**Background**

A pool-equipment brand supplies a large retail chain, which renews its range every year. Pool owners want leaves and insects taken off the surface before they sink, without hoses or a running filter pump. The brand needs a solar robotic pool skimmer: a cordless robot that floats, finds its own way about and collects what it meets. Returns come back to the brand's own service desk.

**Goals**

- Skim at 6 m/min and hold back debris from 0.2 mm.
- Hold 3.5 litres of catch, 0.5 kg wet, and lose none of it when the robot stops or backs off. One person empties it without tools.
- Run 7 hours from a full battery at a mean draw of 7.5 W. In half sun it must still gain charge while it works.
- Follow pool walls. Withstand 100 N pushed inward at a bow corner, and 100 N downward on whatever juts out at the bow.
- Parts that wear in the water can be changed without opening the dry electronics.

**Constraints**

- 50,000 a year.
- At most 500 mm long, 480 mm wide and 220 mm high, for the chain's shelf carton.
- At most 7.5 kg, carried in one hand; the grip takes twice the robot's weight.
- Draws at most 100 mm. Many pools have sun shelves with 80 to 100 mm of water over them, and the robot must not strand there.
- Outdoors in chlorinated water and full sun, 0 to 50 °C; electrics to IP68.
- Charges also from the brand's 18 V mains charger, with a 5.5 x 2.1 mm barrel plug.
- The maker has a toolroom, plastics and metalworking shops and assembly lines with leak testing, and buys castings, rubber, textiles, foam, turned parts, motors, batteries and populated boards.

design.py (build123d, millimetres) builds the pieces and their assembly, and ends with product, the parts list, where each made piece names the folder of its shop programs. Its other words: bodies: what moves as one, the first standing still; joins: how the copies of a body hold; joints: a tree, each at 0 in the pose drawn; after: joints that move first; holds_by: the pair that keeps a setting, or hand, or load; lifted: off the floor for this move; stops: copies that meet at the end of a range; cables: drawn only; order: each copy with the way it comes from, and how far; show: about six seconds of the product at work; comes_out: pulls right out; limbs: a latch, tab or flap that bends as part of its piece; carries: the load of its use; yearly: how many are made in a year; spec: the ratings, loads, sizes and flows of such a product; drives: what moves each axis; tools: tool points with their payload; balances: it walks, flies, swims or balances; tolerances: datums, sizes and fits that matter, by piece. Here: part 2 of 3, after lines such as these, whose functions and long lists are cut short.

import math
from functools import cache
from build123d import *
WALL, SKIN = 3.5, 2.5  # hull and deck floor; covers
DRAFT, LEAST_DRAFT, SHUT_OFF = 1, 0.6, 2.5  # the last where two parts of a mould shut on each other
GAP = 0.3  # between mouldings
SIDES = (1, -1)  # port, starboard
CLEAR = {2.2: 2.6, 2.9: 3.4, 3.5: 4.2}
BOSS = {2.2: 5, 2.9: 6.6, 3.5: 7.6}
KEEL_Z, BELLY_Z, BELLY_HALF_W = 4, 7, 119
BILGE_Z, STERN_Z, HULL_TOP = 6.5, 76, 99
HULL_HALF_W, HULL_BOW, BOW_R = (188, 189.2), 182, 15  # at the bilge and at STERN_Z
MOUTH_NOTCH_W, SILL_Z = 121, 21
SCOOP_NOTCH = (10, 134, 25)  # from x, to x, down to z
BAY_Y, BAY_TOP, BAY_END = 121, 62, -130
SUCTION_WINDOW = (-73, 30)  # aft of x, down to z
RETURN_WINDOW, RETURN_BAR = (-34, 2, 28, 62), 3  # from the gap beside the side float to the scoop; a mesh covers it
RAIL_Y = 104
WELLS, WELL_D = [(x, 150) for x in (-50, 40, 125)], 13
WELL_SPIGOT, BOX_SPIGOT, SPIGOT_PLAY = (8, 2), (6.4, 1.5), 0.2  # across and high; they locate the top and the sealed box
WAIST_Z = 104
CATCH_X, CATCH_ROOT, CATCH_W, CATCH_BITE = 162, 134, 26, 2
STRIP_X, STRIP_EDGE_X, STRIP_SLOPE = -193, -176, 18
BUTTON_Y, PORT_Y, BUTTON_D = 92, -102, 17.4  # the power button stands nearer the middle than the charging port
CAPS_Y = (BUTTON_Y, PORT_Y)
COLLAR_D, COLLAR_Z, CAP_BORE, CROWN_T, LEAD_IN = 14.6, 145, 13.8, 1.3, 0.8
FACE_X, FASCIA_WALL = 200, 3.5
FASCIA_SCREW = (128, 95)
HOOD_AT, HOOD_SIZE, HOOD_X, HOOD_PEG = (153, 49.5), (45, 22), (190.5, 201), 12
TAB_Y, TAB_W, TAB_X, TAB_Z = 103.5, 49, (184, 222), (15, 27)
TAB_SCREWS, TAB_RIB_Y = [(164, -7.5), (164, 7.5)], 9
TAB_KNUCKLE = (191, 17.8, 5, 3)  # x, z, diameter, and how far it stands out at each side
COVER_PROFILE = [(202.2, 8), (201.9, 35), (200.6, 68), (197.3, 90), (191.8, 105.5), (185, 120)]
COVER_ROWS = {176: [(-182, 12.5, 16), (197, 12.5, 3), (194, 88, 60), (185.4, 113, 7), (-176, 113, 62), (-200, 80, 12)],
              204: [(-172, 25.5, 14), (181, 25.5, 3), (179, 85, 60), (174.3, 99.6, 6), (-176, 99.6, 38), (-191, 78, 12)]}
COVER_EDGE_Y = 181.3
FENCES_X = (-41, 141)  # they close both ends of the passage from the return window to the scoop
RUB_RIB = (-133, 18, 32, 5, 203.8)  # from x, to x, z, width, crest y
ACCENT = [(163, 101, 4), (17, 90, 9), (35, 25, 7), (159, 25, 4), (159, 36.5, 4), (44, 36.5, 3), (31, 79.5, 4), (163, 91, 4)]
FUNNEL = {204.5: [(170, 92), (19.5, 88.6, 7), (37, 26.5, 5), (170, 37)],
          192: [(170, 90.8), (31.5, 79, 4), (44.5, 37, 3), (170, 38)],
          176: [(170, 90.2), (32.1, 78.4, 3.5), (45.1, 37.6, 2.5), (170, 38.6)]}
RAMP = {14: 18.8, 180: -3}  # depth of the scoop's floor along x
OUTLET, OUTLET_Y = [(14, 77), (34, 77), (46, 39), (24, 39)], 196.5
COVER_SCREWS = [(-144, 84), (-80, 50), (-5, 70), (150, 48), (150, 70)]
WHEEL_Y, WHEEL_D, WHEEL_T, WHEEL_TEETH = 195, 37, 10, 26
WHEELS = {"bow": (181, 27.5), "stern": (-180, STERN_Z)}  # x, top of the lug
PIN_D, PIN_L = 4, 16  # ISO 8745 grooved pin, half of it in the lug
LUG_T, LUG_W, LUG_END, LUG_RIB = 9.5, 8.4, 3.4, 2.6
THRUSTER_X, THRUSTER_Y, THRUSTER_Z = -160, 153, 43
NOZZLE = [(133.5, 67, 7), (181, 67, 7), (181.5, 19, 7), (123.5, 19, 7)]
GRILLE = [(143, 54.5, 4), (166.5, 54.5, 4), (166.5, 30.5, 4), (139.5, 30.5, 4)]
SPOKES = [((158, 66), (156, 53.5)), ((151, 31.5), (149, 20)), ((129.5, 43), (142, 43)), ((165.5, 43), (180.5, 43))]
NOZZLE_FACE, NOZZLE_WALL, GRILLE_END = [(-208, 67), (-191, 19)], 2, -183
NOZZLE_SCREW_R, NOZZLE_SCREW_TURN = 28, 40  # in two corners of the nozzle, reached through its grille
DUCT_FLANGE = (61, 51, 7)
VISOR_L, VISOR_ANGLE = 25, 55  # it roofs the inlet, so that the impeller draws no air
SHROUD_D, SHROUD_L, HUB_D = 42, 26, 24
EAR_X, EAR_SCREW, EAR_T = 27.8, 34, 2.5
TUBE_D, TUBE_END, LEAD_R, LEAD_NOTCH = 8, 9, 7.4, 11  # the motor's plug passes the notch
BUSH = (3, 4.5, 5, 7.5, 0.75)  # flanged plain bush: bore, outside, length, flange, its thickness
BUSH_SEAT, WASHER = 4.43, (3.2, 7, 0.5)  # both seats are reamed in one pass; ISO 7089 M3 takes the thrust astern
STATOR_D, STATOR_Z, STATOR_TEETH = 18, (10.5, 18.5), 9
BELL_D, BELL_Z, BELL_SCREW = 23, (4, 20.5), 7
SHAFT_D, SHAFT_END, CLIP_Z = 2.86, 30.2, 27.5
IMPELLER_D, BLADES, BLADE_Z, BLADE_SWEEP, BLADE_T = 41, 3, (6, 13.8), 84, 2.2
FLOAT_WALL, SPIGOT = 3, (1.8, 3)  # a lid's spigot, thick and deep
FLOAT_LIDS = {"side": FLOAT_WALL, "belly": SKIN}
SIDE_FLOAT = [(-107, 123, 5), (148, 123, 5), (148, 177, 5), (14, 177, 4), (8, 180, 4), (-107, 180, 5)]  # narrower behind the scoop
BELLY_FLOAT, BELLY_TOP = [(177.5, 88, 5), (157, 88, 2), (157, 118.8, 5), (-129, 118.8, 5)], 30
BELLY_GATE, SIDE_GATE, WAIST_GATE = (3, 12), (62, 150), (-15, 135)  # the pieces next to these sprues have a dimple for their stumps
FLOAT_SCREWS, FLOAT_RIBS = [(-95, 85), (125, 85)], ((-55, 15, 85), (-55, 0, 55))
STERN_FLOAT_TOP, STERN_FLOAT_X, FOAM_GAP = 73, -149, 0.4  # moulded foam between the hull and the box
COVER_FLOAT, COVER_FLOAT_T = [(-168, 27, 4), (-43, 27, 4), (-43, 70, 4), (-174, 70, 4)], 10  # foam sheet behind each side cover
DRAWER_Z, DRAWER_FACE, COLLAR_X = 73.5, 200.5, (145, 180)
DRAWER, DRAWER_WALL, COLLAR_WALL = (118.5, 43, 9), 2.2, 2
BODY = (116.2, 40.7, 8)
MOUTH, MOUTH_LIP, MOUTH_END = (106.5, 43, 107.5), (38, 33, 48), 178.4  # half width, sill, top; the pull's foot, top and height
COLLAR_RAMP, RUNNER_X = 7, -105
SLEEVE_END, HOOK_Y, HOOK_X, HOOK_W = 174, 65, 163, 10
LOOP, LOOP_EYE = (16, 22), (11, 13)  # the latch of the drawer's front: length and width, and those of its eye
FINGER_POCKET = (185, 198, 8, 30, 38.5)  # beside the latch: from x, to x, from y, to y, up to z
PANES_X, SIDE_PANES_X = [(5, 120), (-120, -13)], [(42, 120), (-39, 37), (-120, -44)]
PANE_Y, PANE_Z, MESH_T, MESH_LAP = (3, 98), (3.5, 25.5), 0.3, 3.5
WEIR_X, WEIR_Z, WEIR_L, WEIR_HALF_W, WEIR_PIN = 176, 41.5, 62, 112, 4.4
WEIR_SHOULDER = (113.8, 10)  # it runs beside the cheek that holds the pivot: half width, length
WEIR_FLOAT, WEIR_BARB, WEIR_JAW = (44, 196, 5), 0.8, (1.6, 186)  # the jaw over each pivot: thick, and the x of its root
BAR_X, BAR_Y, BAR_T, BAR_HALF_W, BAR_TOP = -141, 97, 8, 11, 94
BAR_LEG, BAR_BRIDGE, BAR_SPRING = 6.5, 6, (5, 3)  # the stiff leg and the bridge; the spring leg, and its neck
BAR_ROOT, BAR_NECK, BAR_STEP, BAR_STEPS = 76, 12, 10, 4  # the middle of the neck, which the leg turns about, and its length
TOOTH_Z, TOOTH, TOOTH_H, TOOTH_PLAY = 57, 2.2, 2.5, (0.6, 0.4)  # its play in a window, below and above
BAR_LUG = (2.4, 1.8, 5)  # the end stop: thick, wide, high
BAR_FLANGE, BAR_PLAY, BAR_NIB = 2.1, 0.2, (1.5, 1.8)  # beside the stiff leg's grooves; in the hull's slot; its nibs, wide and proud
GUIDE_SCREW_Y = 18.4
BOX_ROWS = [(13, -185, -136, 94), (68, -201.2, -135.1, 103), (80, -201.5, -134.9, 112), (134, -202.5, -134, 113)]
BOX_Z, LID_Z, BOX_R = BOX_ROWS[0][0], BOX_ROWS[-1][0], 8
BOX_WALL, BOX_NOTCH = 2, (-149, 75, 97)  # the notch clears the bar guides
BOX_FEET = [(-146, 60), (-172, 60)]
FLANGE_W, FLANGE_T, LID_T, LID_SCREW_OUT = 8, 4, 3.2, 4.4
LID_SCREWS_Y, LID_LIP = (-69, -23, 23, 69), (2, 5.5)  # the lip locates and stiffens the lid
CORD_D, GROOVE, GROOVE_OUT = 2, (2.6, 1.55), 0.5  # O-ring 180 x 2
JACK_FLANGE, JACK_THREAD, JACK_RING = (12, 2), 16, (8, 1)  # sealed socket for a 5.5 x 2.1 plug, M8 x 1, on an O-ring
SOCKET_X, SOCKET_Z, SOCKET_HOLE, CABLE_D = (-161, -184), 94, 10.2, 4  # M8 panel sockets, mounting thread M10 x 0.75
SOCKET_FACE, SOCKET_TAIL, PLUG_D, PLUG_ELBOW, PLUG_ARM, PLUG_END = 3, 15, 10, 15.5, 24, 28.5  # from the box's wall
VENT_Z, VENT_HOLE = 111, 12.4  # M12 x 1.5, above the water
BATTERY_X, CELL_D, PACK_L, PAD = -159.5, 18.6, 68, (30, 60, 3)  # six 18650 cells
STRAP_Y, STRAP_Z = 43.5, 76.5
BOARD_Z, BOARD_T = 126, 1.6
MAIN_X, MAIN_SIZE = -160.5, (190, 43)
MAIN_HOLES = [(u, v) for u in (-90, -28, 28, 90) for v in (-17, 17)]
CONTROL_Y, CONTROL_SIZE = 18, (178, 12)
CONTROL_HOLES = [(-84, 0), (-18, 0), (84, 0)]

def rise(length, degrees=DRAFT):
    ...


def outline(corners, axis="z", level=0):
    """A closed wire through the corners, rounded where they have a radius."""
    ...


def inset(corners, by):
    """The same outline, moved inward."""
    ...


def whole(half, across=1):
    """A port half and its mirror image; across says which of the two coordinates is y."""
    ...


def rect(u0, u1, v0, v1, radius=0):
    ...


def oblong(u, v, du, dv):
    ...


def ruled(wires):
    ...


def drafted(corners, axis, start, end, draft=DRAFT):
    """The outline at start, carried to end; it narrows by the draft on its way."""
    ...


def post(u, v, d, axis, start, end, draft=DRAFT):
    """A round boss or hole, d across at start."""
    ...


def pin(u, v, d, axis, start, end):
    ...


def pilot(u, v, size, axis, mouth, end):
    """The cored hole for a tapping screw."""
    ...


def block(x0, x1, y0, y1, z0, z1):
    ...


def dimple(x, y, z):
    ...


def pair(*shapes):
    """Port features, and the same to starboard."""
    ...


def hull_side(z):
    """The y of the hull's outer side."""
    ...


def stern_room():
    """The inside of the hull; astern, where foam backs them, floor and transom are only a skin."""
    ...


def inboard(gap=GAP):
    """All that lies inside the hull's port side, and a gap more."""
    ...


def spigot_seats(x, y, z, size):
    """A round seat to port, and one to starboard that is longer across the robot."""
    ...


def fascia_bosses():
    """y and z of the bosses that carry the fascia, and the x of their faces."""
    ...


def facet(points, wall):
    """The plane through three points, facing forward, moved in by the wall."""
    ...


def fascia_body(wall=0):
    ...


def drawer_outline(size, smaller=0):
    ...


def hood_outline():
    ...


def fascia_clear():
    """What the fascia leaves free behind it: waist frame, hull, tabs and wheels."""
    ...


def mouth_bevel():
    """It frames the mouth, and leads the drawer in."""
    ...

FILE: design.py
def make_fascia():
    y, z = FASCIA_SCREW
    with BuildPart() as fascia:
        add(fascia_body())
        add(fascia_body(FASCIA_WALL), mode=Mode.SUBTRACT)
        add(drafted(drawer_outline(DRAWER, -3), "x", FACE_X - 1, 186) & fascia_body(1))  # frame of the mouth
        add(pair(drafted(inset(hood_outline(), -2.6), "x", FACE_X, HOOD_X[0] - SKIN) & fascia_body(1),
                 post(y, z, 10, "x", FACE_X - 2, fascia_bosses()[0][2]) & fascia_body(1)))
        add(fascia_clear(), mode=Mode.SUBTRACT)
        add(drafted(drawer_outline(DRAWER, -0.4), "x", 185, FACE_X + 1, -2), mode=Mode.SUBTRACT)
        add(mouth_bevel(), mode=Mode.SUBTRACT)
        add(pair(drafted(inset(hood_outline(), -GAP), "x", HOOD_X[0], FACE_X + 1, -DRAFT),
                 pin(y, z, 6, "x", FACE_X - 2.6, FACE_X + 1), pin(y, z, CLEAR[2.9], "x", 185, FACE_X),
                 pin(*HOOD_AT, CLEAR[2.9], "x", 185, FACE_X),
                 *[pin(HOOD_AT[0], HOOD_AT[1] + s * HOOD_PEG, 3.8, "x", 185, FACE_X) for s in SIDES]), mode=Mode.SUBTRACT)
    return fascia.part


def make_front_hood():
    """A closed, soft fender beside the mouth; it hides a screw."""
    depth = HOOD_X[1] - HOOD_X[0]
    with BuildPart() as hood:
        add(drafted(oblong(0, 0, *HOOD_SIZE[::-1]), "z", 0, depth, 2))
        fillet(hood.faces().sort_by(Axis.Z)[-1].edges(), 2.5)
        add(drafted(oblong(0, 0, HOOD_SIZE[1] - 5, HOOD_SIZE[0] - 5), "z", 0, depth - SKIN, 2), mode=Mode.SUBTRACT)
        with Locations(*[(0, s * HOOD_PEG) for s in SIDES]):  # barbed pegs
            add([post(0, 0, 3.9, "z", depth - 1, -SKIN - 0.1, LEAST_DRAFT), post(0, 0, 4.7, "z", -SKIN - 0.1, -SKIN - 3, 20)])
    return hood.part


def make_front_tab():
    nose = rect(*TAB_X, -TAB_W / 2, TAB_W / 2, 6)
    with BuildPart() as tab:
        add([drafted(nose, "z", SILL_Z, z) for z in TAB_Z])
        fillet(tab.faces().sort_by(Axis.Z)[-1].edges() + tab.faces().sort_by(Axis.Z)[0].edges(), 2.8)
        add(drafted(rect(TAB_SCREWS[0][0] - 6, TAB_X[0] + 4, -14, 14, 3), "z", SILL_Z, TAB_Z[1]))  # tongue
        x, z, d, out = TAB_KNUCKLE
        add(pair(post(x, z, d, "y", TAB_W / 2 - 2, TAB_W / 2 + out, 0)))
        ribs = [drafted(rect(*TAB_X, s * TAB_RIB_Y - 1.1, s * TAB_RIB_Y + 1.1), "z", TAB_Z[1], TAB_Z[0], LEAST_DRAFT) for s in SIDES]
        add(drafted(inset(nose, 3.2), "z", TAB_Z[0], TAB_Z[1] - 3) - ribs, mode=Mode.SUBTRACT)
        add([post(x, y, CLEAR[2.9], "z", SILL_Z, TAB_Z[1], -LEAST_DRAFT) for x, y in TAB_SCREWS], mode=Mode.SUBTRACT)
    return tab.part


# ---------------------------------------------------------------- side covers
def crown(x, depth):
    """The cover's crowned section, sunk by that depth, with all that lies behind it."""
    face = [Vector(x, y - depth, z) for y, z in COVER_PROFILE]
    return Wire([Edge.make_spline(face), *Wire.make_polygon([face[-1], (x, 150, face[-1].Z), (x, 150, face[0].Z), face[0]], close=False).edges()])


def flank(wall=0):
    return Solid.extrude(Face(crown(-220, wall)), (440, 0, 0))


def ramp(wall=0):
    """All that lies behind the scoop's floor."""
    return ruled(crown(x, depth + wall) for x, depth in RAMP.items())


def funnel(wider=0):
    return ruled(outline(inset(corners, -wider), "y", y) for y, corners in FUNNEL.items())


@cache
def cover_body(wall=0):
    """The port side cover as a solid, with the scoop sunk into it."""
    with BuildPart() as body:
        add(ruled(outline(inset(corners, 1.1 * wall), "y", y) for y, corners in COVER_ROWS.items()))
        add(flank(wall), mode=Mode.INTERSECT)
        if not wall:
            fillet(body.faces().filter_by(lambda face: face.center().Y > 190).sort_by(SortBy.AREA)[-1].edges(), 3)
        add(funnel(2.6 + 1.1 * wall) - ramp(wall), mode=Mode.SUBTRACT)
    return body.part


@cache
def cover_clear():
    """What the side cover leaves free: hull, deck, wheels and the stern wheel's lug."""
    (bow, low), (stern, high) = WHEELS.values()
    reach, top = WHEEL_D / 2 + 1, STERN_Z + 0.4
    aft, fore, sill = SCOOP_NOTCH
    skirt = [(-230, -20), (bow - reach, -20), (bow - reach, top), (fore - 1, top), (fore - 1, sill + 1), (aft + 1, sill + 1), (aft + 1, top), (-230, top)]
    return [block(-230, 230, 150, COVER_EDGE_Y, 0, 130), drafted(skirt, "y", 190, 150, -DRAFT) & inboard(),
            drafted(rect(bow - reach, 230, -20, low + WHEEL_T + 1.5), "y", 206, 150, -SHUT_OFF),
            drafted(rect(-230, stern + reach, high + 0.8, high + WHEEL_T + 1.2), "y", 206, 150, -SHUT_OFF),
            drafted(rect(stern - LUG_W / 2 - GAP, stern + LUG_W / 2 + GAP, high - LUG_T - GAP, high + 2), "y", WHEEL_Y + LUG_END + GAP, 150, -DRAFT)]


def outlet():
    return drafted(OUTLET, "y", OUTLET_Y, 170, -SHUT_OFF)


@cache
def make_port_side_cover():
    x0, x1, z, width, crest = RUB_RIB
    with BuildPart() as cover:
        add(cover_body())
        with BuildPart(mode=Mode.PRIVATE) as rib:
            add(drafted(oblong((x0 + x1) / 2, z, x1 - x0, width), "y", crest - 3, crest, 3))
            fillet(rib.faces().sort_by(Axis.Y)[-1].edges(), 1.2)
        add(rib.part)
        add([cover_body(SKIN), *cover_clear()], mode=Mode.SUBTRACT)
        add(outlet(), mode=Mode.SUBTRACT)
        add([(drafted(rect(x - 1.05, x + 1.05, 5, HULL_TOP), "y", 203, 186, LEAST_DRAFT) & cover_body(1)) - inboard() for x in FENCES_X])
        add(drafted(inset(ACCENT, -0.15), "y", 185, 210, 0) - flank(0.7), mode=Mode.SUBTRACT)  # bed of the accent
        add([post(x, v, BOSS[2.9] + 0.4, "y", 201, hull_side(v) + 0.05) & cover_body(1) for x, v in COVER_SCREWS])
        add([pilot(x, v, 2.9, "y", hull_side(v), 202) & cover_body(SKIN) for x, v in COVER_SCREWS], mode=Mode.SUBTRACT)
    return cover.part


def make_starboard_side_cover():
    with BuildPart() as cover:
        add(make_port_side_cover().mirror(Plane.XZ))
    return cover.part


@cache
def make_port_accent():
    """The C-shaped funnel round the forward outlet."""
    with BuildPart() as accent:
        add(drafted(ACCENT, "y", sorted(FUNNEL)[1], 206, LEAST_DRAFT))
        add(flank(-1.1), mode=Mode.INTERSECT)
        add([funnel(), flank(0.65) - funnel(2.4), ramp(-0.1) & flank(0.65)], mode=Mode.SUBTRACT)
    return accent.part


def make_starboard_accent():
    with BuildPart() as accent:
        add(make_port_accent().mirror(Plane.XZ))
    return accent.part


def make_guide_wheel():
    """It stands on its hub at z = 0."""
    root, tooth, top = WHEEL_D - 3.2, 2.6, WHEEL_T + 1
    with BuildPart() as wheel:
        add(post(0, 0, root, "z", 1, top))
        with PolarLocations((WHEEL_D - tooth) / 2 - 0.1, WHEEL_TEETH):
            add(post(0, 0, tooth + 0.2, "z", 1, top - 0.6))
        add([post(0, 0, root - 4, "z", 1, top - SKIN), pin(0, 0, root - 4, "z", top - 0.4, top)], mode=Mode.SUBTRACT)
        add([post(0, 0, 8.6, "z", top - 1, 1), post(0, 0, 7, "z", 1, 0)])
        add([pin(0, 0, PIN_D + 0.25, "z", 0, top - SKIN), post(0, 0, PIN_D + 1.05, "z", 0, 0.5, 45)], mode=Mode.SUBTRACT)
    return wheel.part


# ---------------------------------------------------------------- nozzles
def nozzle_body(wall=0):
    (x0, z0), (x1, z1) = NOZZLE_FACE
    with BuildPart() as body:
        add(drafted(inset(NOZZLE, wall), "x", x0 - 1, THRUSTER_X, -0.55))
        split(bisect_by=facet([(x0, 0, z0), (x0, 1, z0), (x1, 0, z1)], 0))
    return body.part


def nozzle_screws(side):
    """Across and up from the thruster's axis: the upper outer and the lower inner corner."""
    u, v = (NOZZLE_SCREW_R * part(math.radians(NOZZLE_SCREW_TURN)) for part in (math.cos, math.sin))
    return [(side * u, v), (-side * u, -v)]


def nozzle_corners():
    """The two corners that hold a screw, as far as the cavity forms them from astern."""
    spans = [(sorted((THRUSTER_Y + u - math.copysign(6, u), THRUSTER_Y + 2 * u)), sorted((THRUSTER_Z + v - math.copysign(6, v), THRUSTER_Z + 2 * v)))
             for u, v in nozzle_screws(1)]
    return [drafted(rect(*ys, *zs), "x", NOZZLE_FACE[0][0] - 1, THRUSTER_X, SHUT_OFF) for ys, zs in spans]


@cache
def make_port_nozzle():
    start = NOZZLE_FACE[0][0] - 1
    with BuildPart() as nozzle:
        add(drafted(GRILLE, "x", start, GRILLE_END, LEAST_DRAFT) - drafted(inset(GRILLE, 2.1), "x", start, GRILLE_END, -LEAST_DRAFT))
        for a, b in SPOKES:
            across = (Vector(b) - Vector(a)).normalized().rotate(Axis.Z, 90) * 1.05
            add(drafted([tuple(p)[:2] for p in (Vector(a) + across, Vector(b) + across, Vector(b) - across, Vector(a) - across)],
                        "x", start, GRILLE_END, LEAST_DRAFT))
        add(nozzle_body(), mode=Mode.INTERSECT)
        bore = [drafted(inset(NOZZLE, NOZZLE_WALL), "x", start, GRILLE_END, -0.55),
                drafted(inset(NOZZLE, NOZZLE_WALL - rise(GRILLE_END - start, 0.55)), "x", GRILLE_END, THRUSTER_X, -DRAFT)]
        add(nozzle_body() - bore[0] - bore[1])
        way_in = drafted(inset(NOZZLE, NOZZLE_WALL), "x", start, THRUSTER_X - SKIN, 0.55)
        add([(corner & nozzle_body(0.5)) - way_in for corner in nozzle_corners()])  # webs for the screws
        add([pin(THRUSTER_Y + u, THRUSTER_Z + v, CLEAR[2.9], "x", THRUSTER_X - SKIN, THRUSTER_X) for u, v in nozzle_screws(1)], mode=Mode.SUBTRACT)
    return nozzle.part


def make_starboard_nozzle():
    with BuildPart() as nozzle:
        add(make_port_nozzle().mirror(Plane.XZ))
    return nozzle.part


# ---------------------------------------------------------------- thrusters; z runs forward from the duct's flange
DISC_Z = SHROUD_L - SKIN


def make_thruster_duct():
    """Flange, shroud, visor, four arms and the bearing tube that carries the stator. Its four bosses take either nozzle."""
    screws, end = nozzle_screws(1) + nozzle_screws(-1), SHROUD_L + VISOR_L
    with BuildPart() as duct:
        with BuildSketch():
            RectangleRounded(*DUCT_FLANGE)
        extrude(amount=SKIN)
        sector = [(0, 0), *((s * rise(40, VISOR_ANGLE), 40) for s in SIDES)]
        add(post(0, 0, SHROUD_D + 5, "z", 1, end, LEAST_DRAFT) & (block(-30, 30, -30, 30, 0, SHROUD_L) + drafted(sector, "z", SHROUD_L, end)))
        add(post(0, 0, SHROUD_D, "z", SHROUD_L, end, -DRAFT), mode=Mode.SUBTRACT)
        add([post(u, v, BOSS[2.9], "z", 1, 10) + Rot(Z=math.degrees(math.atan2(v, u))) * drafted(rect(SHROUD_D / 2 + 1, NOZZLE_SCREW_R, -1, 1), "z", 1, 9)
             for u, v in screws])
        with PolarLocations(0, 2):  # slotted ears
            add(drafted(rect(SHROUD_D / 2 + 0.8, EAR_X + 3.6, -EAR_T / 2 - 0.33, EAR_T / 2 + 0.33), "z", 0, EAR_SCREW + 4.5, LEAST_DRAFT))
            add(drafted([(EAR_X - 1.6, EAR_SCREW - 1.7, 1.5), (EAR_X + 1.6, EAR_SCREW - 1.7, 1.5), (EAR_X + 1.75, EAR_SCREW + 6), (EAR_X - 1.75, EAR_SCREW + 6)],
                        "y", -3, 3, 0), mode=Mode.SUBTRACT)
        add(post(0, 0, SHROUD_D, "z", SHROUD_L, 0, -LEAST_DRAFT), mode=Mode.SUBTRACT)
        with PolarLocations(0, 4, 45):
            add(drafted(rect(HUB_D / 2 - 1, SHROUD_D / 2 + 1, -1.3, 1.3), "z", SHROUD_L, SHROUD_L - 4.5))
        with BuildSketch(Plane.XZ):
            Polygon((0, TUBE_END), (TUBE_D / 2 - 0.4, TUBE_END), (TUBE_D / 2 - 0.09, TUBE_END + 0.5), (TUBE_D / 2, STATOR_Z[1]),
                    (TUBE_D / 2 + 0.8, STATOR_Z[1]), (TUBE_D / 2 + 0.9, DISC_Z), (HUB_D / 2, DISC_Z), (HUB_D / 2, SHROUD_L), (0, SHROUD_L), align=None)
        revolve(axis=Axis.Z)
        add([drafted(rect(-LEAD_NOTCH / 2, LEAD_NOTCH / 2, TUBE_D / 2 + 1.2, HUB_D / 2 + 4, 1), "z", DISC_Z, SHROUD_L, 0),
             pin(0, 0, BUSH_SEAT, "z", TUBE_END, SHROUD_L), *[pilot(u, v, 2.9, "z", 0, 8.5) for u, v in screws]], mode=Mode.SUBTRACT)
    return duct.part


def make_stator():
    """Nine wound teeth, sealed in epoxy together with the end of the cable."""
    low, high = STATOR_Z
    with BuildPart() as stator:
        with BuildSketch(Plane.XY.offset(low)):
            Circle(STATOR_D / 2)
            with PolarLocations(STATOR_D / 2, STATOR_TEETH, 180 / STATOR_TEETH):
                Rectangle(2, 1.2, mode=Mode.SUBTRACT)
            Circle(TUBE_D / 2 + 0.03, mode=Mode.SUBTRACT)
        extrude(amount=high - low)
        with BuildSketch(Plane.XY.offset(low - 1.5)):
            with PolarLocations(6.6, STATOR_TEETH):
                RectangleRounded(3, 3.2, 0.8)
        extrude(amount=high - low + 3)
        add(pin(0, LEAD_R, CABLE_D + 0.8, "z", high + 1, DISC_Z - 0.5))
    return stator.part


def make_rotor_bell():
    """A stainless bell with twelve coated magnets."""
    low, high = BELL_Z
    seat = TUBE_END - BUSH[4] - 0.1
    with BuildPart() as bell:
        with BuildSketch(Plane.XZ):
            Polygon((SHAFT_D / 2 + 0.02, low), (BELL_D / 2, low), (BELL_D / 2, high), (BELL_D / 2 - 0.9, high), (BELL_D / 2 - 0.9, low + 3.4),
                    (3.5, low + 3.4), (3.5, seat), (SHAFT_D / 2 + 0.02, seat), align=None)
        revolve(axis=Axis.Z)
        with BuildSketch(Plane.XY.offset(STATOR_Z[0] - 0.5)):
            Circle(BELL_D / 2 - 0.5)
            Circle(STATOR_D / 2 + 0.35, mode=Mode.SUBTRACT)
            with PolarLocations(STATOR_D / 2 + 0.5, 12):
                Rectangle(2, 0.8, mode=Mode.SUBTRACT)
        extrude(amount=STATOR_Z[1] - STATOR_Z[0] + 1)
        add([pin(s * BELL_SCREW, 0, 2, "z", low, low + 3.4) for s in SIDES], mode=Mode.SUBTRACT)
    return bell.part


SHAFT_HEAD, CLIP = (4.8, 1.2), (2.3, 6, 0.6)  # DIN 6799 2.3: bore, outside, thickness
CLIP_GROOVE = 2.34  # as deep as a groove can be rolled


def make_rotor_shaft():
    r, head = SHAFT_D / 2, BELL_Z[0] - SHAFT_HEAD[1]
    with BuildPart() as shaft:
        with BuildSketch(Plane.XZ):
            Polygon((0, head), (SHAFT_HEAD[0] / 2 - 0.3, head), (SHAFT_HEAD[0] / 2, head + 0.3),
                    (SHAFT_HEAD[0] / 2, BELL_Z[0]), (r, BELL_Z[0]), (r, CLIP_Z), (CLIP_GROOVE / 2, CLIP_Z),
                    (CLIP_GROOVE / 2, CLIP_Z + CLIP[2] + 0.05), (r, CLIP_Z + CLIP[2] + 0.05), (r, SHAFT_END - 0.4), (r - 0.3, SHAFT_END), (0, SHAFT_END), align=None)
        revolve(axis=Axis.Z)
    return shaft.part


def make_shaft_clip():
    with BuildPart() as clip:
        with BuildSketch():
            Circle(CLIP[1] / 2)
            Circle(CLIP[0] / 2, mode=Mode.SUBTRACT)
            Polygon((0, -0.95), (1, -0.95), (3.2, -1.8), (3.2, 1.8), (1, 0.95), (0, 0.95), align=None, mode=Mode.SUBTRACT)
        extrude(amount=CLIP[2])
    return clip.part


def make_thrust_washer():
    with BuildPart() as washer:
        with BuildSketch():
            Circle(WASHER[1] / 2)
            Circle(WASHER[0] / 2, mode=Mode.SUBTRACT)
        extrude(amount=WASHER[2])
    return washer.part


def make_bush():
    """The flange stands on z = 0, the sleeve points down."""
    bore, outside, length, flange, thick = BUSH
    with BuildPart() as bush:
        with BuildSketch(Plane.XZ):
            Polygon((bore / 2, thick - length), (outside / 2, thick - length), (outside / 2, 0), (flange / 2, 0), (flange / 2, thick), (bore / 2, thick), align=None)
        revolve(axis=Axis.Z)
    return bush.part


def blade_band(k, lift, thickness, outer=IMPELLER_D / 2 + 1, flare=0):
    """A helical band over the sweep of blade k, from lift to lift + thickness along the axis; its ends lean outward by the flare."""
    sections = []
    for step in range(7):
        z = BLADE_Z[0] + (BLADE_Z[1] - BLADE_Z[0] - BLADE_T) * step / 6 + lift
        place = Rot(Z=360 * k / BLADES + BLADE_SWEEP * step / 6) * Pos(0, 0, z) * Rot(X=flare * (3 - step) / 3)
        sections.append(place * outline(rect(BELL_D / 2 + 0.6, outer, 0, thickness), "y"))
    return Solid.make_loft(sections)


def blade_shadows(outer=IMPELLER_D / 2 + 1):
    """The room ahead of each blade."""
    return [blade_band(k, BLADE_T / 2, BELL_Z[1], outer, 4) for k in range(BLADES)]


def make_impeller():
    """Three helical blades of 24 mm pitch on a hub that surrounds the rotor's bell; at full speed the two pass less water than the mouth."""
    low, high = BELL_Z
    with BuildPart() as impeller:
        add([blade_band(k, 0, BLADE_T) for k in range(BLADES)])
        add(post(0, 0, IMPELLER_D, "z", 0, high, 0), mode=Mode.INTERSECT)
        add(post(0, 0, BELL_D + 3.8, "z", high, low - 2, 1.5))
        add([post(0, 0, BELL_D + 4.8, "z", low, high, 1.5) & ahead for ahead in blade_shadows()])  # ahead of each blade the hub's draft turns round
        add([post(0, 0, BELL_D + 0.24, "z", low, high + 1, -DRAFT), pin(0, 0, SHAFT_HEAD[0] + 0.6, "z", 0, low),
             *[pin(s * BELL_SCREW, 0, 2.4, "z", 0, low) for s in SIDES]], mode=Mode.SUBTRACT)
    return impeller.part


# ---------------------------------------------------------------- floats; each a tub whose lid is hot-plate welded
FLOATS = {"side": (SIDE_FLOAT, KEEL_Z + WALL + 0.1, WAIST_Z - FLOAT_LIDS["side"] - 0.1),
          "belly": (whole(BELLY_FLOAT), BELLY_Z + WALL, BELLY_TOP - FLOAT_LIDS["belly"])}  # outline, foot, rim


def float_rim(kind, wall=0):
    corners, foot, rim = FLOATS[kind]
    return inset(corners, wall - rise(rim - foot, LEAST_DRAFT))


def tub(kind, wall=0):
    _, foot, rim = FLOATS[kind]
    return drafted(float_rim(kind, wall), "z", rim, foot + wall, LEAST_DRAFT)


def well_tubes(wall=0):
    _, foot, rim = FLOATS["side"]
    return [post(x, y, WELL_D + 2 * SKIN + 0.6 + 2 * wall, "z", foot, rim, LEAST_DRAFT) for x, y in WELLS]


def float_lid(kind):
    rim = FLOATS[kind][2]
    with BuildPart() as lid:
        add(drafted(float_rim(kind), "z", rim, rim + FLOAT_LIDS[kind]))
        add(drafted(float_rim(kind, FLOAT_WALL + 0.15), "z", rim, rim - SPIGOT[1]))
        add(drafted(float_rim(kind, FLOAT_WALL + 0.15 + SPIGOT[0]), "z", rim, rim - SPIGOT[1], -DRAFT), mode=Mode.SUBTRACT)
    return lid.part


@cache
def make_port_float():
    with BuildPart() as float_:
        add(tub("side"))
        add(tub("side", FLOAT_WALL) - well_tubes(SKIN), mode=Mode.SUBTRACT)
        add(well_tubes(), mode=Mode.SUBTRACT)
    return float_.part


def make_starboard_float():
    with BuildPart() as float_:
        add(make_port_float().mirror(Plane.XZ))
    return float_.part


@cache
def make_port_float_lid():
    with BuildPart() as lid:
        add(float_lid("side"))
        add([post(x, y, WELL_D + 2 * SKIN - 1.4, "z", WAIST_Z, FLOATS["side"][2]) for x, y in WELLS], mode=Mode.SUBTRACT)
        add(dimple(*WAIST_GATE, FLOATS["side"][2] + FLOAT_LIDS["side"]), mode=Mode.SUBTRACT)
    return lid.part


def make_starboard_float_lid():
    with BuildPart() as lid:
        add(make_port_float_lid().mirror(Plane.XZ))
    return lid.part


def make_belly_float():
    _, foot, rim = FLOATS["belly"]
    with BuildPart() as float_:
        add(tub("belly"))
        add(tub("belly", FLOAT_WALL), mode=Mode.SUBTRACT)
        add([drafted(rect(x - 1, x + 1, -110, 110), "z", foot + 1, rim) for x in FLOAT_RIBS[0]])  # they prop the lid
        add([drafted(rect(-120, 168, y - 1, y + 1), "z", foot + 1, rim) for y in FLOAT_RIBS[1]])
        add(pair(*[post(x, y, BOSS[2.9] + 0.4, "z", foot + 1, foot + 12) for x, y in FLOAT_SCREWS]))
        add(pair(*[pilot(x, y, 2.9, "z", foot, foot + 9.5) for x, y in FLOAT_SCREWS]), mode=Mode.SUBTRACT)
    return float_.part

def make_belly_float_lid():
    """It is the floor of the drawer's bay, and carries the two rails."""
    with BuildPart() as lid:
        add(float_lid("belly"))
        add(pair(drafted([(-126, BELLY_TOP - 1), (156, BELLY_TOP - 1), (156, BELLY_TOP), (148, DRAWER_Z - DRAWER[1] - 0.1), (-126, DRAWER_Z - DRAWER[1] - 0.1)],
                         "y", RAIL_Y - 1.5, RAIL_Y + 1.5, 0)))
    return lid.part


def stern_float_pockets():
    """What the stern float leaves free: the box and its feet, the bay with the bar guides, the thrusters and the ramps to their inlets."""
    top, floor, inner = STERN_FLOAT_TOP + 1, THRUSTER_Z - DUCT_FLANGE[1] / 2 - FOAM_GAP, THRUSTER_Y - DUCT_FLANGE[0] / 2 - FOAM_GAP
    inlet, ear, radius, end = THRUSTER_X + SHROUD_L, THRUSTER_X + EAR_SCREW, SHROUD_D / 2 + SKIN + FOAM_GAP, SIDE_FLOAT[0][0] - 1
    rows = [(BOX_Z - FOAM_GAP, *BOX_ROWS[0][1:]), *BOX_ROWS[1:3]]
    saddle = [(THRUSTER_Y - radius, THRUSTER_Z - radius, radius - 1), (THRUSTER_Y + radius, THRUSTER_Z - radius, radius - 1),
              (THRUSTER_Y + radius + 1, top), (THRUSTER_Y - radius - 1, top)]
    slope = [(inlet, THRUSTER_Z - radius), (inlet + 1, THRUSTER_Z - radius), (end + 1, SUCTION_WINDOW[1]), (end + 1, top), (inlet - 1, top)]
    return [ruled(outline(box_outline(-FOAM_GAP, row), "z", row[0]) for row in rows),
            drafted(rect(STERN_FLOAT_X - 1, 230, -inner - 1, inner + 1), "z", 0, top, -DRAFT),
            drafted(rect(end, 230, -200, 200), "z", 0, top, -DRAFT),
            *pair(drafted(rect(-230, THRUSTER_X + 11, inner, 200), "z", floor, top, -DRAFT),
                  drafted(rect(-230, THRUSTER_X + 1, inner + 1, 200), "z", 0, top, -DRAFT),
                  drafted(rect(-230, 0, inner - 1, 200), "z", THRUSTER_Z - EAR_T, top, -DRAFT),
                  drafted(rect(-230, 0, HULL_HALF_W[0] - WALL - FOAM_GAP, 200), "z", 0, top, -DRAFT),
                  drafted(saddle, "x", THRUSTER_X, inlet + 1, 0), drafted(slope, "y", inner - 2, 200, 0),
                  *[post(x, y, 14, "z", 0, BOX_Z, -DRAFT) for x, y in BOX_FEET],
                  *[drafted(oblong(ear, THRUSTER_Y + s * (EAR_X + 10), 9, 29), "z", 0, top, -DRAFT) for s in SIDES])]


def make_stern_float():
    """Closed-cell bead foam; it lines the stern and cradles both ducts, under the box's sloping walls."""
    with BuildPart() as float_:
        add(stern_room().moved(Pos(GAP, 0, 0)))
        split(bisect_by=Plane.XY.offset(STERN_FLOAT_TOP), keep=Keep.BOTTOM)
        add(stern_float_pockets(), mode=Mode.SUBTRACT)
    return float_.part


def make_cover_float():
    """Closed-cell foam with a sticky back; a boss of the side cover passes it."""
    with BuildPart() as pad:
        with BuildSketch():
            add(Face(outline(COVER_FLOAT)))
            with Locations(COVER_SCREWS[1]):
                Circle(COVER_FLOAT_T / 2, mode=Mode.SUBTRACT)
        extrude(amount=COVER_FLOAT_T)
    return pad.part


# ---------------------------------------------------------------- drawer
def basket_body(wall=0):
    """Collar, ramp and tapering body; with a wall, the room inside."""
    start, mouth = COLLAR_X
    collar = [outline(drawer_outline(DRAWER, min(wall, COLLAR_WALL) + rise(mouth - x, LEAST_DRAFT)), "x", x) for x in (mouth, start)]
    body = [outline(drawer_outline(BODY, wall + rise(start - x, LEAST_DRAFT)), "x", x) for x in (start - COLLAR_RAMP, 80, 0, -70, BAY_END + 0.3 + wall)]
    return ruled(collar + body)


def mesh_places():
    """The five cloths lie flush in the basket's inner faces: name, place of the middle of the inner side."""
    lean = rise(COLLAR_X[0], LEAST_DRAFT) + DRAWER_WALL
    around = lambda turn, half: Pos(0, 0, DRAWER_Z) * Rot(X=turn) * Pos(0, 0, half - lean) * Rot(Y=-LEAST_DRAFT)
    return [("wide", around(0, BODY[1])), ("wide", around(180, BODY[1])), ("side", around(90, BODY[0])), ("side", around(270, BODY[0])),
            ("end", Pos(BAY_END + 0.3 + DRAWER_WALL, 0, DRAWER_Z) * Rot(Y=-90) * Rot(Z=90))]


MESH = {"wide": (2 * (PANES_X[0][1] + MESH_LAP), 2 * (PANE_Y[1] + MESH_LAP)), "side": (2 * (PANES_X[0][1] + MESH_LAP), 2 * (PANE_Z[1] + MESH_LAP)),
        "end": (2 * (PANE_Y[1] + MESH_LAP), 2 * (PANE_Z[1] + MESH_LAP)),
        "outlet": (RETURN_WINDOW[1] - RETURN_WINDOW[0] + 2 * MESH_LAP, RETURN_WINDOW[3] - RETURN_WINDOW[2] + 2 * MESH_LAP)}


def cloth(kind):
    with BuildPart() as mesh:
        with BuildSketch():
            RectangleRounded(*MESH[kind], 3)
        extrude(amount=MESH_T)
    return mesh.part


def make_wide_mesh():
    return cloth("wide")


def make_side_mesh():
    return cloth("side")


def make_end_mesh():
    return cloth("end")


def make_outlet_mesh():
    """It keeps what the scoop takes in away from the impeller; running astern flushes it."""
    return cloth("outlet")


def pane(u0, u1, v0, v1, radius):
    """A window whose two outer corners, at v1, are well rounded."""
    return [(u0, v0, 1.5), (u1, v0, 1.5), (u1, v1, radius), (u0, v1, radius)]


def make_basket():
    half_h = DRAWER[1]
    top, bottom = DRAWER_Z + half_h, DRAWER_Z - half_h
    with BuildPart() as basket:
        add(basket_body())
        add(pair(drafted(rect(RUNNER_X, COLLAR_X[0], RAIL_Y - 0.9, RAIL_Y + 0.9), "z", bottom, bottom + 7.5, -LEAST_DRAFT)))  # runners
        add(basket_body(DRAWER_WALL), mode=Mode.SUBTRACT)
        for s in SIDES:
            add([drafted(pane(*span, s * PANE_Y[0], s * PANE_Y[1], 14), "z", bottom - 1, top + 1, 0) for span in PANES_X], mode=Mode.SUBTRACT)
            add([drafted(pane(*span, DRAWER_Z + s * PANE_Z[0], DRAWER_Z + s * PANE_Z[1], 4), "y", -130, 130, 0) for span in SIDE_PANES_X], mode=Mode.SUBTRACT)
            add(drafted([(v, u, r) for u, v, r in pane(DRAWER_Z - PANE_Z[1], DRAWER_Z + PANE_Z[1], s * PANE_Y[0], s * PANE_Y[1], 10)],
                        "x", BAY_END - 1, BAY_END + 5, 0), mode=Mode.SUBTRACT)
        add([place * cloth(kind) for kind, place in mesh_places()], mode=Mode.SUBTRACT)
        # windows in the collar for the catch and the front's two hooks, and the loop that latches the front
        add([block(CATCH_X - 2.6, CATCH_X + 7, -CATCH_W / 2 - 2, CATCH_W / 2 + 2, top - 4, top + 1),
             *pair(block(HOOK_X - 4, HOOK_X + 4, HOOK_Y - 6, HOOK_Y + 6, top - 4, top + 1))], mode=Mode.SUBTRACT)
        x = COLLAR_X[1]
        loop = drafted([(x - 1, bottom + 0.1), (x + LOOP[0], bottom + 0.1), (x + LOOP[0], bottom + 1.4), (x - 1, bottom + 1.6)], "y", -LOOP[1] / 2, LOOP[1] / 2, 0)
        add(loop - block(x + 0.5, x + LOOP_EYE[0], -LOOP_EYE[1] / 2, LOOP_EYE[1] / 2, bottom, bottom + 3))
    return basket.part


def mouth_outline():
    half, sill, top = MOUTH
    foot, crest, high = MOUTH_LIP
    return whole([(crest, high), (foot, sill), (half, sill, 2), (half, top, 2)], 0)


def sleeve_room():
    return drafted(drawer_outline(DRAWER, 4.4), "x", DRAWER_FACE - SKIN, HOOK_X - 5, -0.55)


def pivot_slots():
    """To port: the slot in which a pivot of the weir snaps past a barb, and the two slits that free the barb's jaw."""
    reach, mouth, (thick, root) = WEIR_PIN / 2 + 0.15, SLEEVE_END - 6, WEIR_JAW
    low, high, tip = WEIR_Z - reach, WEIR_Z + reach, WEIR_X - math.sqrt(reach ** 2 - (reach - WEIR_BARB) ** 2)
    slot = [(mouth, low), (WEIR_X + reach, low, 2.3), (WEIR_X + reach, high - 1), (root, high - 1), (root, high), (WEIR_X - 0.7, high),
            (tip, high - WEIR_BARB), (tip - 2.6, high), (mouth, high)]
    return [drafted(corners, "y", WEIR_HALF_W + 1.5, DRAWER[0] + 2, 0) for corners in (slot, rect(mouth, root, high + thick, high + thick + 1.5))]


def finger_pockets():
    *span, top = FINGER_POCKET
    return pair(drafted(rect(*span, 2), "z", DRAWER_Z - DRAWER[1] - 1, top))


def make_drawer_front():
    """The mouth's frame and the basket's lid; its raised lip is the drawer's handle. With the basket's loop pulled down it swings or pulls off, weir and all."""
    top, bottom, rim = DRAWER_Z + DRAWER[1] - COLLAR_WALL, DRAWER_Z - DRAWER[1], COLLAR_X[1]
    with BuildPart() as front:
        add(drafted(drawer_outline(DRAWER), "x", DRAWER_FACE, rim, LEAST_DRAFT))
        fillet(front.faces().sort_by(Axis.X)[-1].edges(), 1)
        # a short sleeve with a lead-in; it runs on as two tongues for the hooks and two cheeks for the weir
        sleeve = drafted(drawer_outline(DRAWER, COLLAR_WALL + 0.25), "x", rim, HOOK_X - 3, LEAST_DRAFT)
        add(ruled(outline(drawer_outline(DRAWER, COLLAR_WALL + by), "x", x) for x, by in ((rim, 0.25), (SLEEVE_END + 2, 0.3), (SLEEVE_END, 1))))
        add(pair(drafted(rect(HOOK_Y - HOOK_W / 2 - 1.5, HOOK_Y + HOOK_W / 2 + 1.5, top - 5, top + 1), "x", rim, SLEEVE_END - 1, 0)), mode=Mode.SUBTRACT)
        add(pair(sleeve & drafted(rect(HOOK_Y - HOOK_W / 2, HOOK_Y + HOOK_W / 2, top - 5, top + 1), "x", rim, HOOK_X - 3),
                 sleeve & drafted(rect(WEIR_HALF_W, DRAWER[0], WEIR_Z - 5, WEIR_Z + WEIR_PIN / 2 + WEIR_JAW[0] + 1), "x", rim, WEIR_X - 5)))
        add(sleeve_room(), mode=Mode.SUBTRACT)
        add(drafted(rect(-MOUTH[0] - 2, MOUTH[0] + 2, MOUTH[1] - 2, MOUTH[2] + 2, 3), "x", DRAWER_FACE - 1, MOUTH_END, LEAST_DRAFT))
        add([drafted(mouth_outline(), "x", DRAWER_FACE, DRAWER_FACE - SKIN, 0),
             drafted(rect(-MOUTH[0], MOUTH[0], MOUTH[1], MOUTH[2], 2), "x", DRAWER_FACE - SKIN, MOUTH_END, -LEAST_DRAFT), *pair(*pivot_slots())], mode=Mode.SUBTRACT)
        # two ramped hooks on top; below, a barb in the bed of the basket's loop, and a pocket for a finger at each side
        x0, _, y0, y1, _ = FINGER_POCKET
        add(pair(drafted(rect(y0 - 2, y1 + 2, bottom + 3, MOUTH[1] - 1), "x", DRAWER_FACE - 1, x0 - 2, LEAST_DRAFT)))
        add([block(rim, rim + LOOP[0] + 0.4, -LOOP[1] / 2 - 0.4, LOOP[1] / 2 + 0.4, bottom - 1, bottom + COLLAR_WALL + 0.25), *finger_pockets()], mode=Mode.SUBTRACT)
        hook = [(HOOK_X - 3, top - 0.9), (HOOK_X + 4.6, top - 0.9), (HOOK_X + 3.1, top + 0.65), (HOOK_X + 1.5, top + 0.65)]
        add(pair(drafted(hook, "y", HOOK_Y - HOOK_W / 2 + 0.5, HOOK_Y + HOOK_W / 2 - 0.5, 0)))
        barb = rim + LOOP_EYE[0] - 0.15
        add(drafted([(rim + 3, bottom + 2.5), (barb, bottom + 2.5), (barb, bottom + 0.4), (barb - 2, bottom + 0.4)], "y", 1 - LOOP_EYE[1] / 2, LOOP_EYE[1] / 2 - 1, 0))
    return front.part


def make_weir():
    """At rest its foam pad lifts its edge out of the water, and a flow toward the bow shuts it."""
    rest = DRAWER_Z - BODY[1] + DRAWER_WALL + rise(COLLAR_X[0] - (WEIR_X - 48), LEAST_DRAFT) + 0.03
    with BuildPart() as weir:
        with BuildSketch(Plane.XY.offset(WEIR_Z)):
            with Locations((WEIR_X - WEIR_L / 2, 0)):
                RectangleRounded(WEIR_L, 2 * WEIR_HALF_W, 3)
            with Locations((WEIR_X, 0)):  # shoulders keep both pivots in their jaws when the front is off the basket
                Rectangle(WEIR_SHOULDER[1], 2 * WEIR_SHOULDER[0], align=(Align.MAX, Align.CENTER))
        extrude(amount=WEIR_PIN / 2)
        with BuildSketch(Plane.XZ):
            with Locations((WEIR_X, WEIR_Z)):
                Circle(WEIR_PIN / 2)
        extrude(amount=DRAWER[0] - COLLAR_WALL - 0.45, both=True)
        add(pair(post(WEIR_X - 50, PANE_Y[1] + 6, 3.4, "z", WEIR_Z + 1, rest)))
    return weir.part


def make_weir_float():
    with BuildPart() as pad:
        with BuildSketch():
            RectangleRounded(*WEIR_FLOAT[:2], 4)
        extrude(amount=WEIR_FLOAT[2])
    return pad.part


# ---------------------------------------------------------------- anti-stranding bars; origin under the middle of the guide
LUG_Z = BELLY_Z + WALL + BAR_STEPS * BAR_STEP  # at the last step the lug stands on the hull's floor


def make_bar():
    """A hairpin: pinching its foot bends the spring leg and draws the tooth, which is square both ways, out of the guide's window."""
    w, (thick, thin), inner, root = BAR_HALF_W, BAR_SPRING, BAR_HALF_W - BAR_LEG, BAR_TOP - BAR_BRIDGE
    grip, low, high = [(w, 1.5), (w - 0.8, 3.5), (w, 5.5)], BAR_ROOT - BAR_NECK / 2, BAR_ROOT + BAR_NECK / 2
    hairpin = [(inner, 0), (w, 0, 1), *grip, (w, BAR_TOP, 2), (-w, BAR_TOP, 2),
               (-w, TOOTH_Z + TOOTH_H), (-w - TOOTH, TOOTH_Z + TOOTH_H), (-w - TOOTH, TOOTH_Z), (-w, TOOTH_Z), *[(-y, z) for y, z in reversed(grip)], (-w, 0, 1),
               (thick - w, 0), (thick - w, low - 5), (thin - w, low), (thin - w, high), (thick - w, root, 2), (inner, root, 2)]
    groove = inner + BAR_FLANGE  # it is open at the sole, where the hull's nibs enter
    pockets = [[(groove, -1), (w - 2.4, -1), (w - 2.1, BAR_TOP - 2), (2.1 - w, BAR_TOP - 2), (2.1 - w, root + 2), (groove, root + 2)],
               [(2.1 - w, 2), (thick - w - 1.5, 2), (thick - w - 1.7, low - 4), (1.7 - w, low - 4)]]
    with BuildPart() as bar:
        add([drafted(hairpin, "x", 0, s * BAR_T / 2, LEAST_DRAFT) for s in SIDES])
        add([drafted(rect(w - 1, w + BAR_LUG[1], LUG_Z, LUG_Z + BAR_LUG[2]), "x", 0, s * BAR_LUG[0] / 2, 0) for s in SIDES])
        add([drafted(pocket, "x", s * BAR_T / 2, s * 1.6) for pocket in pockets for s in SIDES], mode=Mode.SUBTRACT)
    return bar.part


def guide_body(wall=0):
    """Its closed top stops the bar when it is pushed home."""
    return drafted(inset(rect(-BAR_T / 2 - 0.2, BAR_T / 2 + 0.2, -BAR_HALF_W - 0.2, BAR_HALF_W + 0.2), wall - 2), "z", BAR_TOP + 2 - wall, BELLY_Z + WALL, -0.55)


def guide_groove(wall=0):
    """The lug's groove; it lies on one side only, so the bar fits one way round."""
    half = BAR_LUG[0] / 2 + 0.3 + wall
    return drafted(rect(-half, half, 0, BAR_HALF_W + BAR_LUG[1] + 0.4 + wall), "z", LUG_Z + BAR_LUG[2] + 1 + wall, BELLY_Z + WALL, -0.55)


def guide_windows():
    low, high = TOOTH_Z - TOOTH_PLAY[0], TOOTH_Z + TOOTH_H + TOOTH_PLAY[1]
    return [block(-BAR_T / 2 - 0.2, BAR_T / 2 + 0.2, -30, -BAR_HALF_W + 1, low - k * BAR_STEP, high - k * BAR_STEP) for k in range(BAR_STEPS + 1)]


def make_bar_guide():
    floor = BELLY_Z + WALL
    with BuildPart() as guide:
        add([guide_body(), guide_groove(1.8)])
        add(drafted(rect(BAR_T / -2 + 0.7, BAR_T / 2 - 0.7, 0, GUIDE_SCREW_Y + 3.3, 3), "z", floor, floor + 9))
        add(drafted(rect(-3.3, 3.3, -GUIDE_SCREW_Y - 3.3, 0, 3), "z", floor, TOOTH_Z - BAR_STEPS * BAR_STEP - TOOTH_PLAY[0] - 0.3))
        add([guide_body(2), guide_groove(), *guide_windows(), *[pilot(0, s * GUIDE_SCREW_Y, 2.9, "z", floor, floor + 10) for s in SIDES]], mode=Mode.SUBTRACT)
    return guide.part


# ---------------------------------------------------------------- sealed box
def box_outline(wall=0, row=BOX_ROWS[-1]):
    stern, bow, half = row[1:]
    return inset(rect(stern, bow, -half, half, BOX_R), wall)


def lid_screws():
    """Along the sides, in the middle of the ends and at the four corners; each place's x points away from the box."""
    _, stern, bow, half = BOX_ROWS[-1]
    walls = [*(Pos(x, y) * Rot(Z=turn) for x, turn in ((stern, 180), (bow, 0)) for y in LID_SCREWS_Y),
             *(Pos((stern + bow) / 2, s * half) * Rot(Z=s * 90) for s in SIDES),
             *(Pos(x, s * (half - BOX_R)) * Rot(Z=s * turn) * Pos(BOX_R, 0) for x, turn in ((stern + BOX_R, 135), (bow - BOX_R, 45)) for s in SIDES)]
    return [wall * Pos(LID_SCREW_OUT, 0) for wall in walls]


@cache
def box_body(wall=0):
    x, y, z = BOX_NOTCH
    with BuildPart() as body:
        add(ruled(outline(box_outline(wall, row), "z", row[0]) for row in BOX_ROWS))
        if wall:
            split(bisect_by=Plane.XY.offset(BOX_Z + wall))
        add(pair(drafted(rect(x - wall, -100, y - wall, 150), "z", z + wall, 0, -LEAST_DRAFT)), mode=Mode.SUBTRACT)
    return body.part


def box_end(x, side, z=SOCKET_Z):
    """The outer face of the box's end wall, where a socket or the vent sits."""
    (z0, *_, half0), (z1, *_, half1) = BOX_ROWS[-2:]
    lean = math.degrees(math.atan2(half1 - half0, z1 - z0))
    return Pos(x, side * (half0 + rise(z - z0, lean)), z) * Rot(X=-side * (90 + lean))


def end_holes():
    """Two to port, for a motor's socket and the vent, then two to starboard, for a motor's socket and the panel's."""
    motor, panel = ((x, SOCKET_Z, SOCKET_HOLE) for x in SOCKET_X)
    return [pin(*hole, "y", 105 * s, 160 * s) for s, holes in zip(SIDES, ((motor, (SOCKET_X[1], VENT_Z, VENT_HOLE)), (motor, panel))) for hole in holes]


def strap_posts(wall=0):
    return pair(post(BATTERY_X, STRAP_Y, 9.4 if wall else 4.6, "z", BOX_Z, STRAP_Z if wall else STRAP_Z - 12, LEAST_DRAFT))


def make_electronics_box():
    floor = BOX_Z + BOX_WALL
    with BuildPart() as box:
        add(box_body())
        add(drafted(box_outline(-FLANGE_W), "z", LID_Z, LID_Z - FLANGE_T))
        add([place * drafted(oblong(-2.3, 0, 11, 6.4), "z", LID_Z - 1, LID_Z - 11) for place in lid_screws()])  # lugs under the flange
        add(box_body(BOX_WALL), mode=Mode.SUBTRACT)
        outer, inner = (drafted(box_outline(s * GROOVE[0] / 2 - GROOVE_OUT), "z", LID_Z, LID_Z - GROOVE[1], 0) for s in (-1, 1))
        add(outer - inner, mode=Mode.SUBTRACT)  # the O-ring's groove
        # blind bosses for the hull's screws; the battery's cradle
        add(pair(*[post(x, y, BOSS[2.9] + 0.4, "z", floor - 1, BOX_Z + 14) for x, y in BOX_FEET],
                 post(*BOX_FEET[1], BOX_SPIGOT[0] + 5, "z", floor - 1, floor + BOX_SPIGOT[1] + SPIGOT_PLAY),
                 drafted(rect(BATTERY_X - 16, BATTERY_X + 16, PACK_L / 2 + 0.2, PACK_L / 2 + 2.5), "z", floor - 1, 45, LEAST_DRAFT),
                 drafted(rect(BATTERY_X - 24.5, BATTERY_X - CELL_D - 0.3, 15, 17.2), "z", floor - 1, 45, LEAST_DRAFT),
                 drafted(rect(BATTERY_X + CELL_D + 0.1, BOX_ROWS[0][2] - 1, 15, 17.2), "z", floor - 1, 45, LEAST_DRAFT)))
        add(strap_posts(SKIN))
        add([*strap_posts(), *end_holes(), *spigot_seats(*BOX_FEET[1], BOX_Z, BOX_SPIGOT),
             *[place * pilot(0, 0, 2.9, "z", LID_Z, LID_Z - 12) for place in lid_screws()]], mode=Mode.SUBTRACT)
        add(pair(*[pilot(x, y, 2.9, "z", BOX_Z, BOX_Z + 11.5) for x, y in BOX_FEET], pilot(BATTERY_X, STRAP_Y, 2.9, "z", STRAP_Z, STRAP_Z - 9)), mode=Mode.SUBTRACT)
    return box.part


MAIN = Pos(MAIN_X, 0, BOARD_Z) * Rot(Z=90) * Rot(X=180)  # its parts hang down
CONTROL = Pos(STRIP_X, CONTROL_Y, BOARD_Z - BOARD_T) * Rot(Z=90)  # its lamps and switch look up
RING_SEAT, TETHER_PEG = COLLAR_Z - 0.75 * JACK_RING[1], (STRIP_X - 8, PORT_Y + 19)


def board_screws():
    return [tuple((place * Pos(u, v)).position)[:2] for place, holes in ((MAIN, MAIN_HOLES), (CONTROL, CONTROL_HOLES)) for u, v in holes]


def make_box_lid():
    """Clear, so that the lamps shine through it into the lens."""
    top = LID_Z + LID_T
    with BuildPart() as lid:
        add(drafted(box_outline(-FLANGE_W), "z", LID_Z, top))
        thick, deep = LID_LIP
        lip = ruled(outline(box_outline(BOX_WALL + by), "z", LID_Z - down) for down, by in ((-1, 0.15), (deep - 1, 0.3), (deep, 0.9)))
        add(lip - drafted(box_outline(BOX_WALL + 0.3 + thick), "z", LID_Z - deep, LID_Z + 1) - post(STRIP_X, PORT_Y, 21, "z", LID_Z - deep, LID_Z + 1))
        add([post(x, y, BOSS[2.2], "z", LID_Z + 1, BOARD_Z) for x, y in board_screws()])
        # collars for the two caps; the charging socket stands on top of its own, so that no water gathers on it
        add([post(STRIP_X, y, COLLAR_D + 0.1, "z", top - 1, COLLAR_Z - LEAD_IN, LEAST_DRAFT) + post(STRIP_X, y, COLLAR_D - 0.1, "z", COLLAR_Z - LEAD_IN, COLLAR_Z, 40)
             for y in CAPS_Y])
        add([post(STRIP_X, BUTTON_Y, 10.4, "z", top, COLLAR_Z, -DRAFT), pin(STRIP_X, PORT_Y, JACK_RING[0] + 2.6 * JACK_RING[1], "z", RING_SEAT, COLLAR_Z),
             *[post(STRIP_X, y, 8.35, "z", LID_Z, COLLAR_Z, 0.5) for y in CAPS_Y], *[place * pin(0, 0, CLEAR[2.9], "z", LID_Z, top) for place in lid_screws()],
             *[pilot(x, y, 2.2, "z", BOARD_Z, LID_Z + 0.6) for x, y in board_screws()]], mode=Mode.SUBTRACT)
        add(post(*TETHER_PEG, 3, "z", top - 1, top + 3))
    return lid.part


def make_lid_seal():
    path = outline(box_outline(-GROOVE_OUT), "z", LID_Z - GROOVE[1] + CORD_D / 2)
    with BuildPart() as seal:
        with BuildSketch(Plane(path @ 0, z_dir=path % 0)):
            Circle(CORD_D / 2)
        sweep(path=path)
    return seal.part


def board(size, holes):
    with BuildPart() as bare:
        with BuildSketch():
            RectangleRounded(*size, 2)
            with Locations(*holes):
                Circle(1.2, mode=Mode.SUBTRACT)
        extrude(amount=BOARD_T)
    return bare.part


def make_main_board():
    return board(MAIN_SIZE, MAIN_HOLES)


def make_control_board():
    return board(CONTROL_SIZE, CONTROL_HOLES)


def make_battery():
    """Six cells, three in series and two in parallel, in a shrink sleeve."""
    with BuildPart() as pack:
        with BuildSketch(Plane.XZ):
            with Locations((0, 1.5 * CELL_D)):
                RectangleRounded(2 * CELL_D, 3 * CELL_D, CELL_D / 2)
        extrude(amount=PACK_L / 2, both=True)
    return pack.part


def make_battery_pad():
    with BuildPart() as pad:
        with BuildSketch():
            RectangleRounded(*PAD[:2], 3)
        extrude(amount=PAD[2])
    return pad.part


def make_battery_strap():
    with BuildPart() as strap:
        with BuildSketch():
            RectangleRounded(PAD[0], 2 * STRAP_Y + 12, 6)
            with Locations(*[(0, s * STRAP_Y) for s in SIDES]):
                Circle(CLEAR[2.9] / 2, mode=Mode.SUBTRACT)
        extrude(amount=SKIN)
        add([drafted(rect(s * 9 - 0.9, s * 9 + 0.9, -STRAP_Y, STRAP_Y), "z", 1, SKIN + 4) for s in SIDES])
    return strap.part


# ---------------------------------------------------------------- standard parts
def tapping_screw(d, length):
    head, high = 1.9 * d, 0.83 * d
    with BuildPart() as screw:
        with BuildSketch(Plane.XZ):
            Polygon((0, -length), (0.1 * d, -length), (d / 2, 0.8 * d - length), (d / 2, 0), (head / 2, 0),
                    (head / 2, 0.58 * high), (0.33 * head, high), (0, high), align=None)
        revolve(axis=Axis.Z)
        with BuildSketch(Plane.XY.offset(high)):  # cross recess
            Rectangle(0.9 * d, 0.22 * d)
            Rectangle(0.22 * d, 0.9 * d)
        extrude(amount=-0.55 * high, mode=Mode.SUBTRACT)
    return screw.part


def make_impeller_screw():
    with BuildPart() as screw:
        with BuildSketch(Plane.XZ):
            Polygon((0, -5), (0.75, -5), (1, -4.75), (1, 0), (2, 0), (2, 0.7), (1.2, 1.6), (0, 1.6), align=None)
        revolve(axis=Axis.Z)
    return screw.part


def make_wheel_pin():
    """Its lower half has three rolled grooves, whose ridges bite into the lug."""
    with BuildPart() as dowel:
        Cylinder(PIN_D / 2, PIN_L, align=(Align.CENTER, Align.CENTER, Align.MIN))
        chamfer(dowel.edges().filter_by(GeomType.CIRCLE), 0.3)
    return dowel.part


def nut(flats, high, d):
    with BuildPart() as hexagon:
        with BuildSketch():
            RegularPolygon(flats / 2, 6, major_radius=False, rotation=90)
            Circle(d / 2, mode=Mode.SUBTRACT)
        extrude(amount=high)
    return hexagon.part


def make_vent():
    """An M12 x 1.5 thread under a hexagon and a cap."""
    with BuildPart() as vent:
        with BuildSketch(Plane.XZ):
            Polygon((0, -8), (5.3, -8), (6, -7.3), (6, 3.5), (7, 3.5), (7, 7), (6, 8), (0, 8), align=None)
        revolve(axis=Axis.Z)
        add(nut(15, 3.5, 11))
    return vent.part


def make_m8_socket():
    """IEC 61076-2-104; a rubber ring under its flange seals the wall."""
    with BuildPart() as socket:
        with BuildSketch(Plane.XZ):
            Polygon((0, -SOCKET_TAIL), (2.3, -SOCKET_TAIL), (2.3, -12), (5, -12), (5, 0), (6.5, 0), (6.5, SOCKET_FACE - 0.4), (6.1, SOCKET_FACE),
                    (4, SOCKET_FACE), (4, SOCKET_FACE - 7), (0, SOCKET_FACE - 7), align=None)
        revolve(axis=Axis.Z)
    return socket.part


def m8_plug(length):
    """Screwed into its socket, which has the same origin."""
    with BuildPart() as plug:
        with BuildSketch(Plane.XZ):
            Polygon((0, SOCKET_FACE - 6.5), (3.6, SOCKET_FACE - 6.5), (4, SOCKET_FACE - 6.1), (4, SOCKET_FACE), (PLUG_D / 2, SOCKET_FACE),
                    (PLUG_D / 2, length - 1), (PLUG_D / 2 - 1, length), (0, length), align=None)
        revolve(axis=Axis.Z)
    return plug.part


def make_motor_plug():
    with BuildPart() as plug:
        add(m8_plug(PLUG_ELBOW + PLUG_D / 2 + 1))
        add(post(0, PLUG_ELBOW, PLUG_D - 1, "x", 0, PLUG_ARM, 3))
    return plug.part


def make_charging_socket():
    """For a 5.5 x 2.1 barrel plug; its contacts are potted, so it is tight without a plug or cap."""
    (d, high), tail = JACK_FLANGE, -JACK_THREAD - 4
    with BuildPart() as socket:
        with BuildSketch(Plane.XZ):
            Polygon((0, tail), (3.25, tail), (3.25, -JACK_THREAD), (4, -JACK_THREAD), (4, 0), (d / 2, 0), (d / 2, high), (2.9, high), (2.9, -7), (1, -7), (1, 0), (0, 0), align=None)
        revolve(axis=Axis.Z)
    return socket.part


def make_socket_ring():
    with BuildPart() as ring:
        Torus(sum(JACK_RING) / 2, JACK_RING[1] / 2)
    return ring.part


# ---------------------------------------------------------------- where things sit
def heading(x, y, z, way):
    """A screw whose head bears at that point and faces that way."""
    return Location(Plane((x, y, z), z_dir=way))


def mirrored(points):
    return [(x, s * y) for s in SIDES for x, y in points]


UP, DOWN, FORE = (0, 0, 1), (0, 0, -1), (1, 0, 0)
THRUSTERS = [Location(Plane((THRUSTER_X, s * THRUSTER_Y, THRUSTER_Z), x_dir=(0, 1, 0), z_dir=FORE)) for s in SIDES]
WHEEL_SEATS = [(x, s * WHEEL_Y, z) for x, z in WHEELS.values() for s in SIDES]
BARS = [Pos(BAR_X, s * BAR_Y) * Rot(Z=90 - 90 * s) for s in SIDES]
SOCKETS = [box_end(SOCKET_X[0], 1), box_end(SOCKET_X[0], -1), box_end(SOCKET_X[1], -1)]  # two motors, the panel
VENT = box_end(SOCKET_X[1], 1, VENT_Z)
PACK_Z = BOX_Z + BOX_WALL + PAD[2]
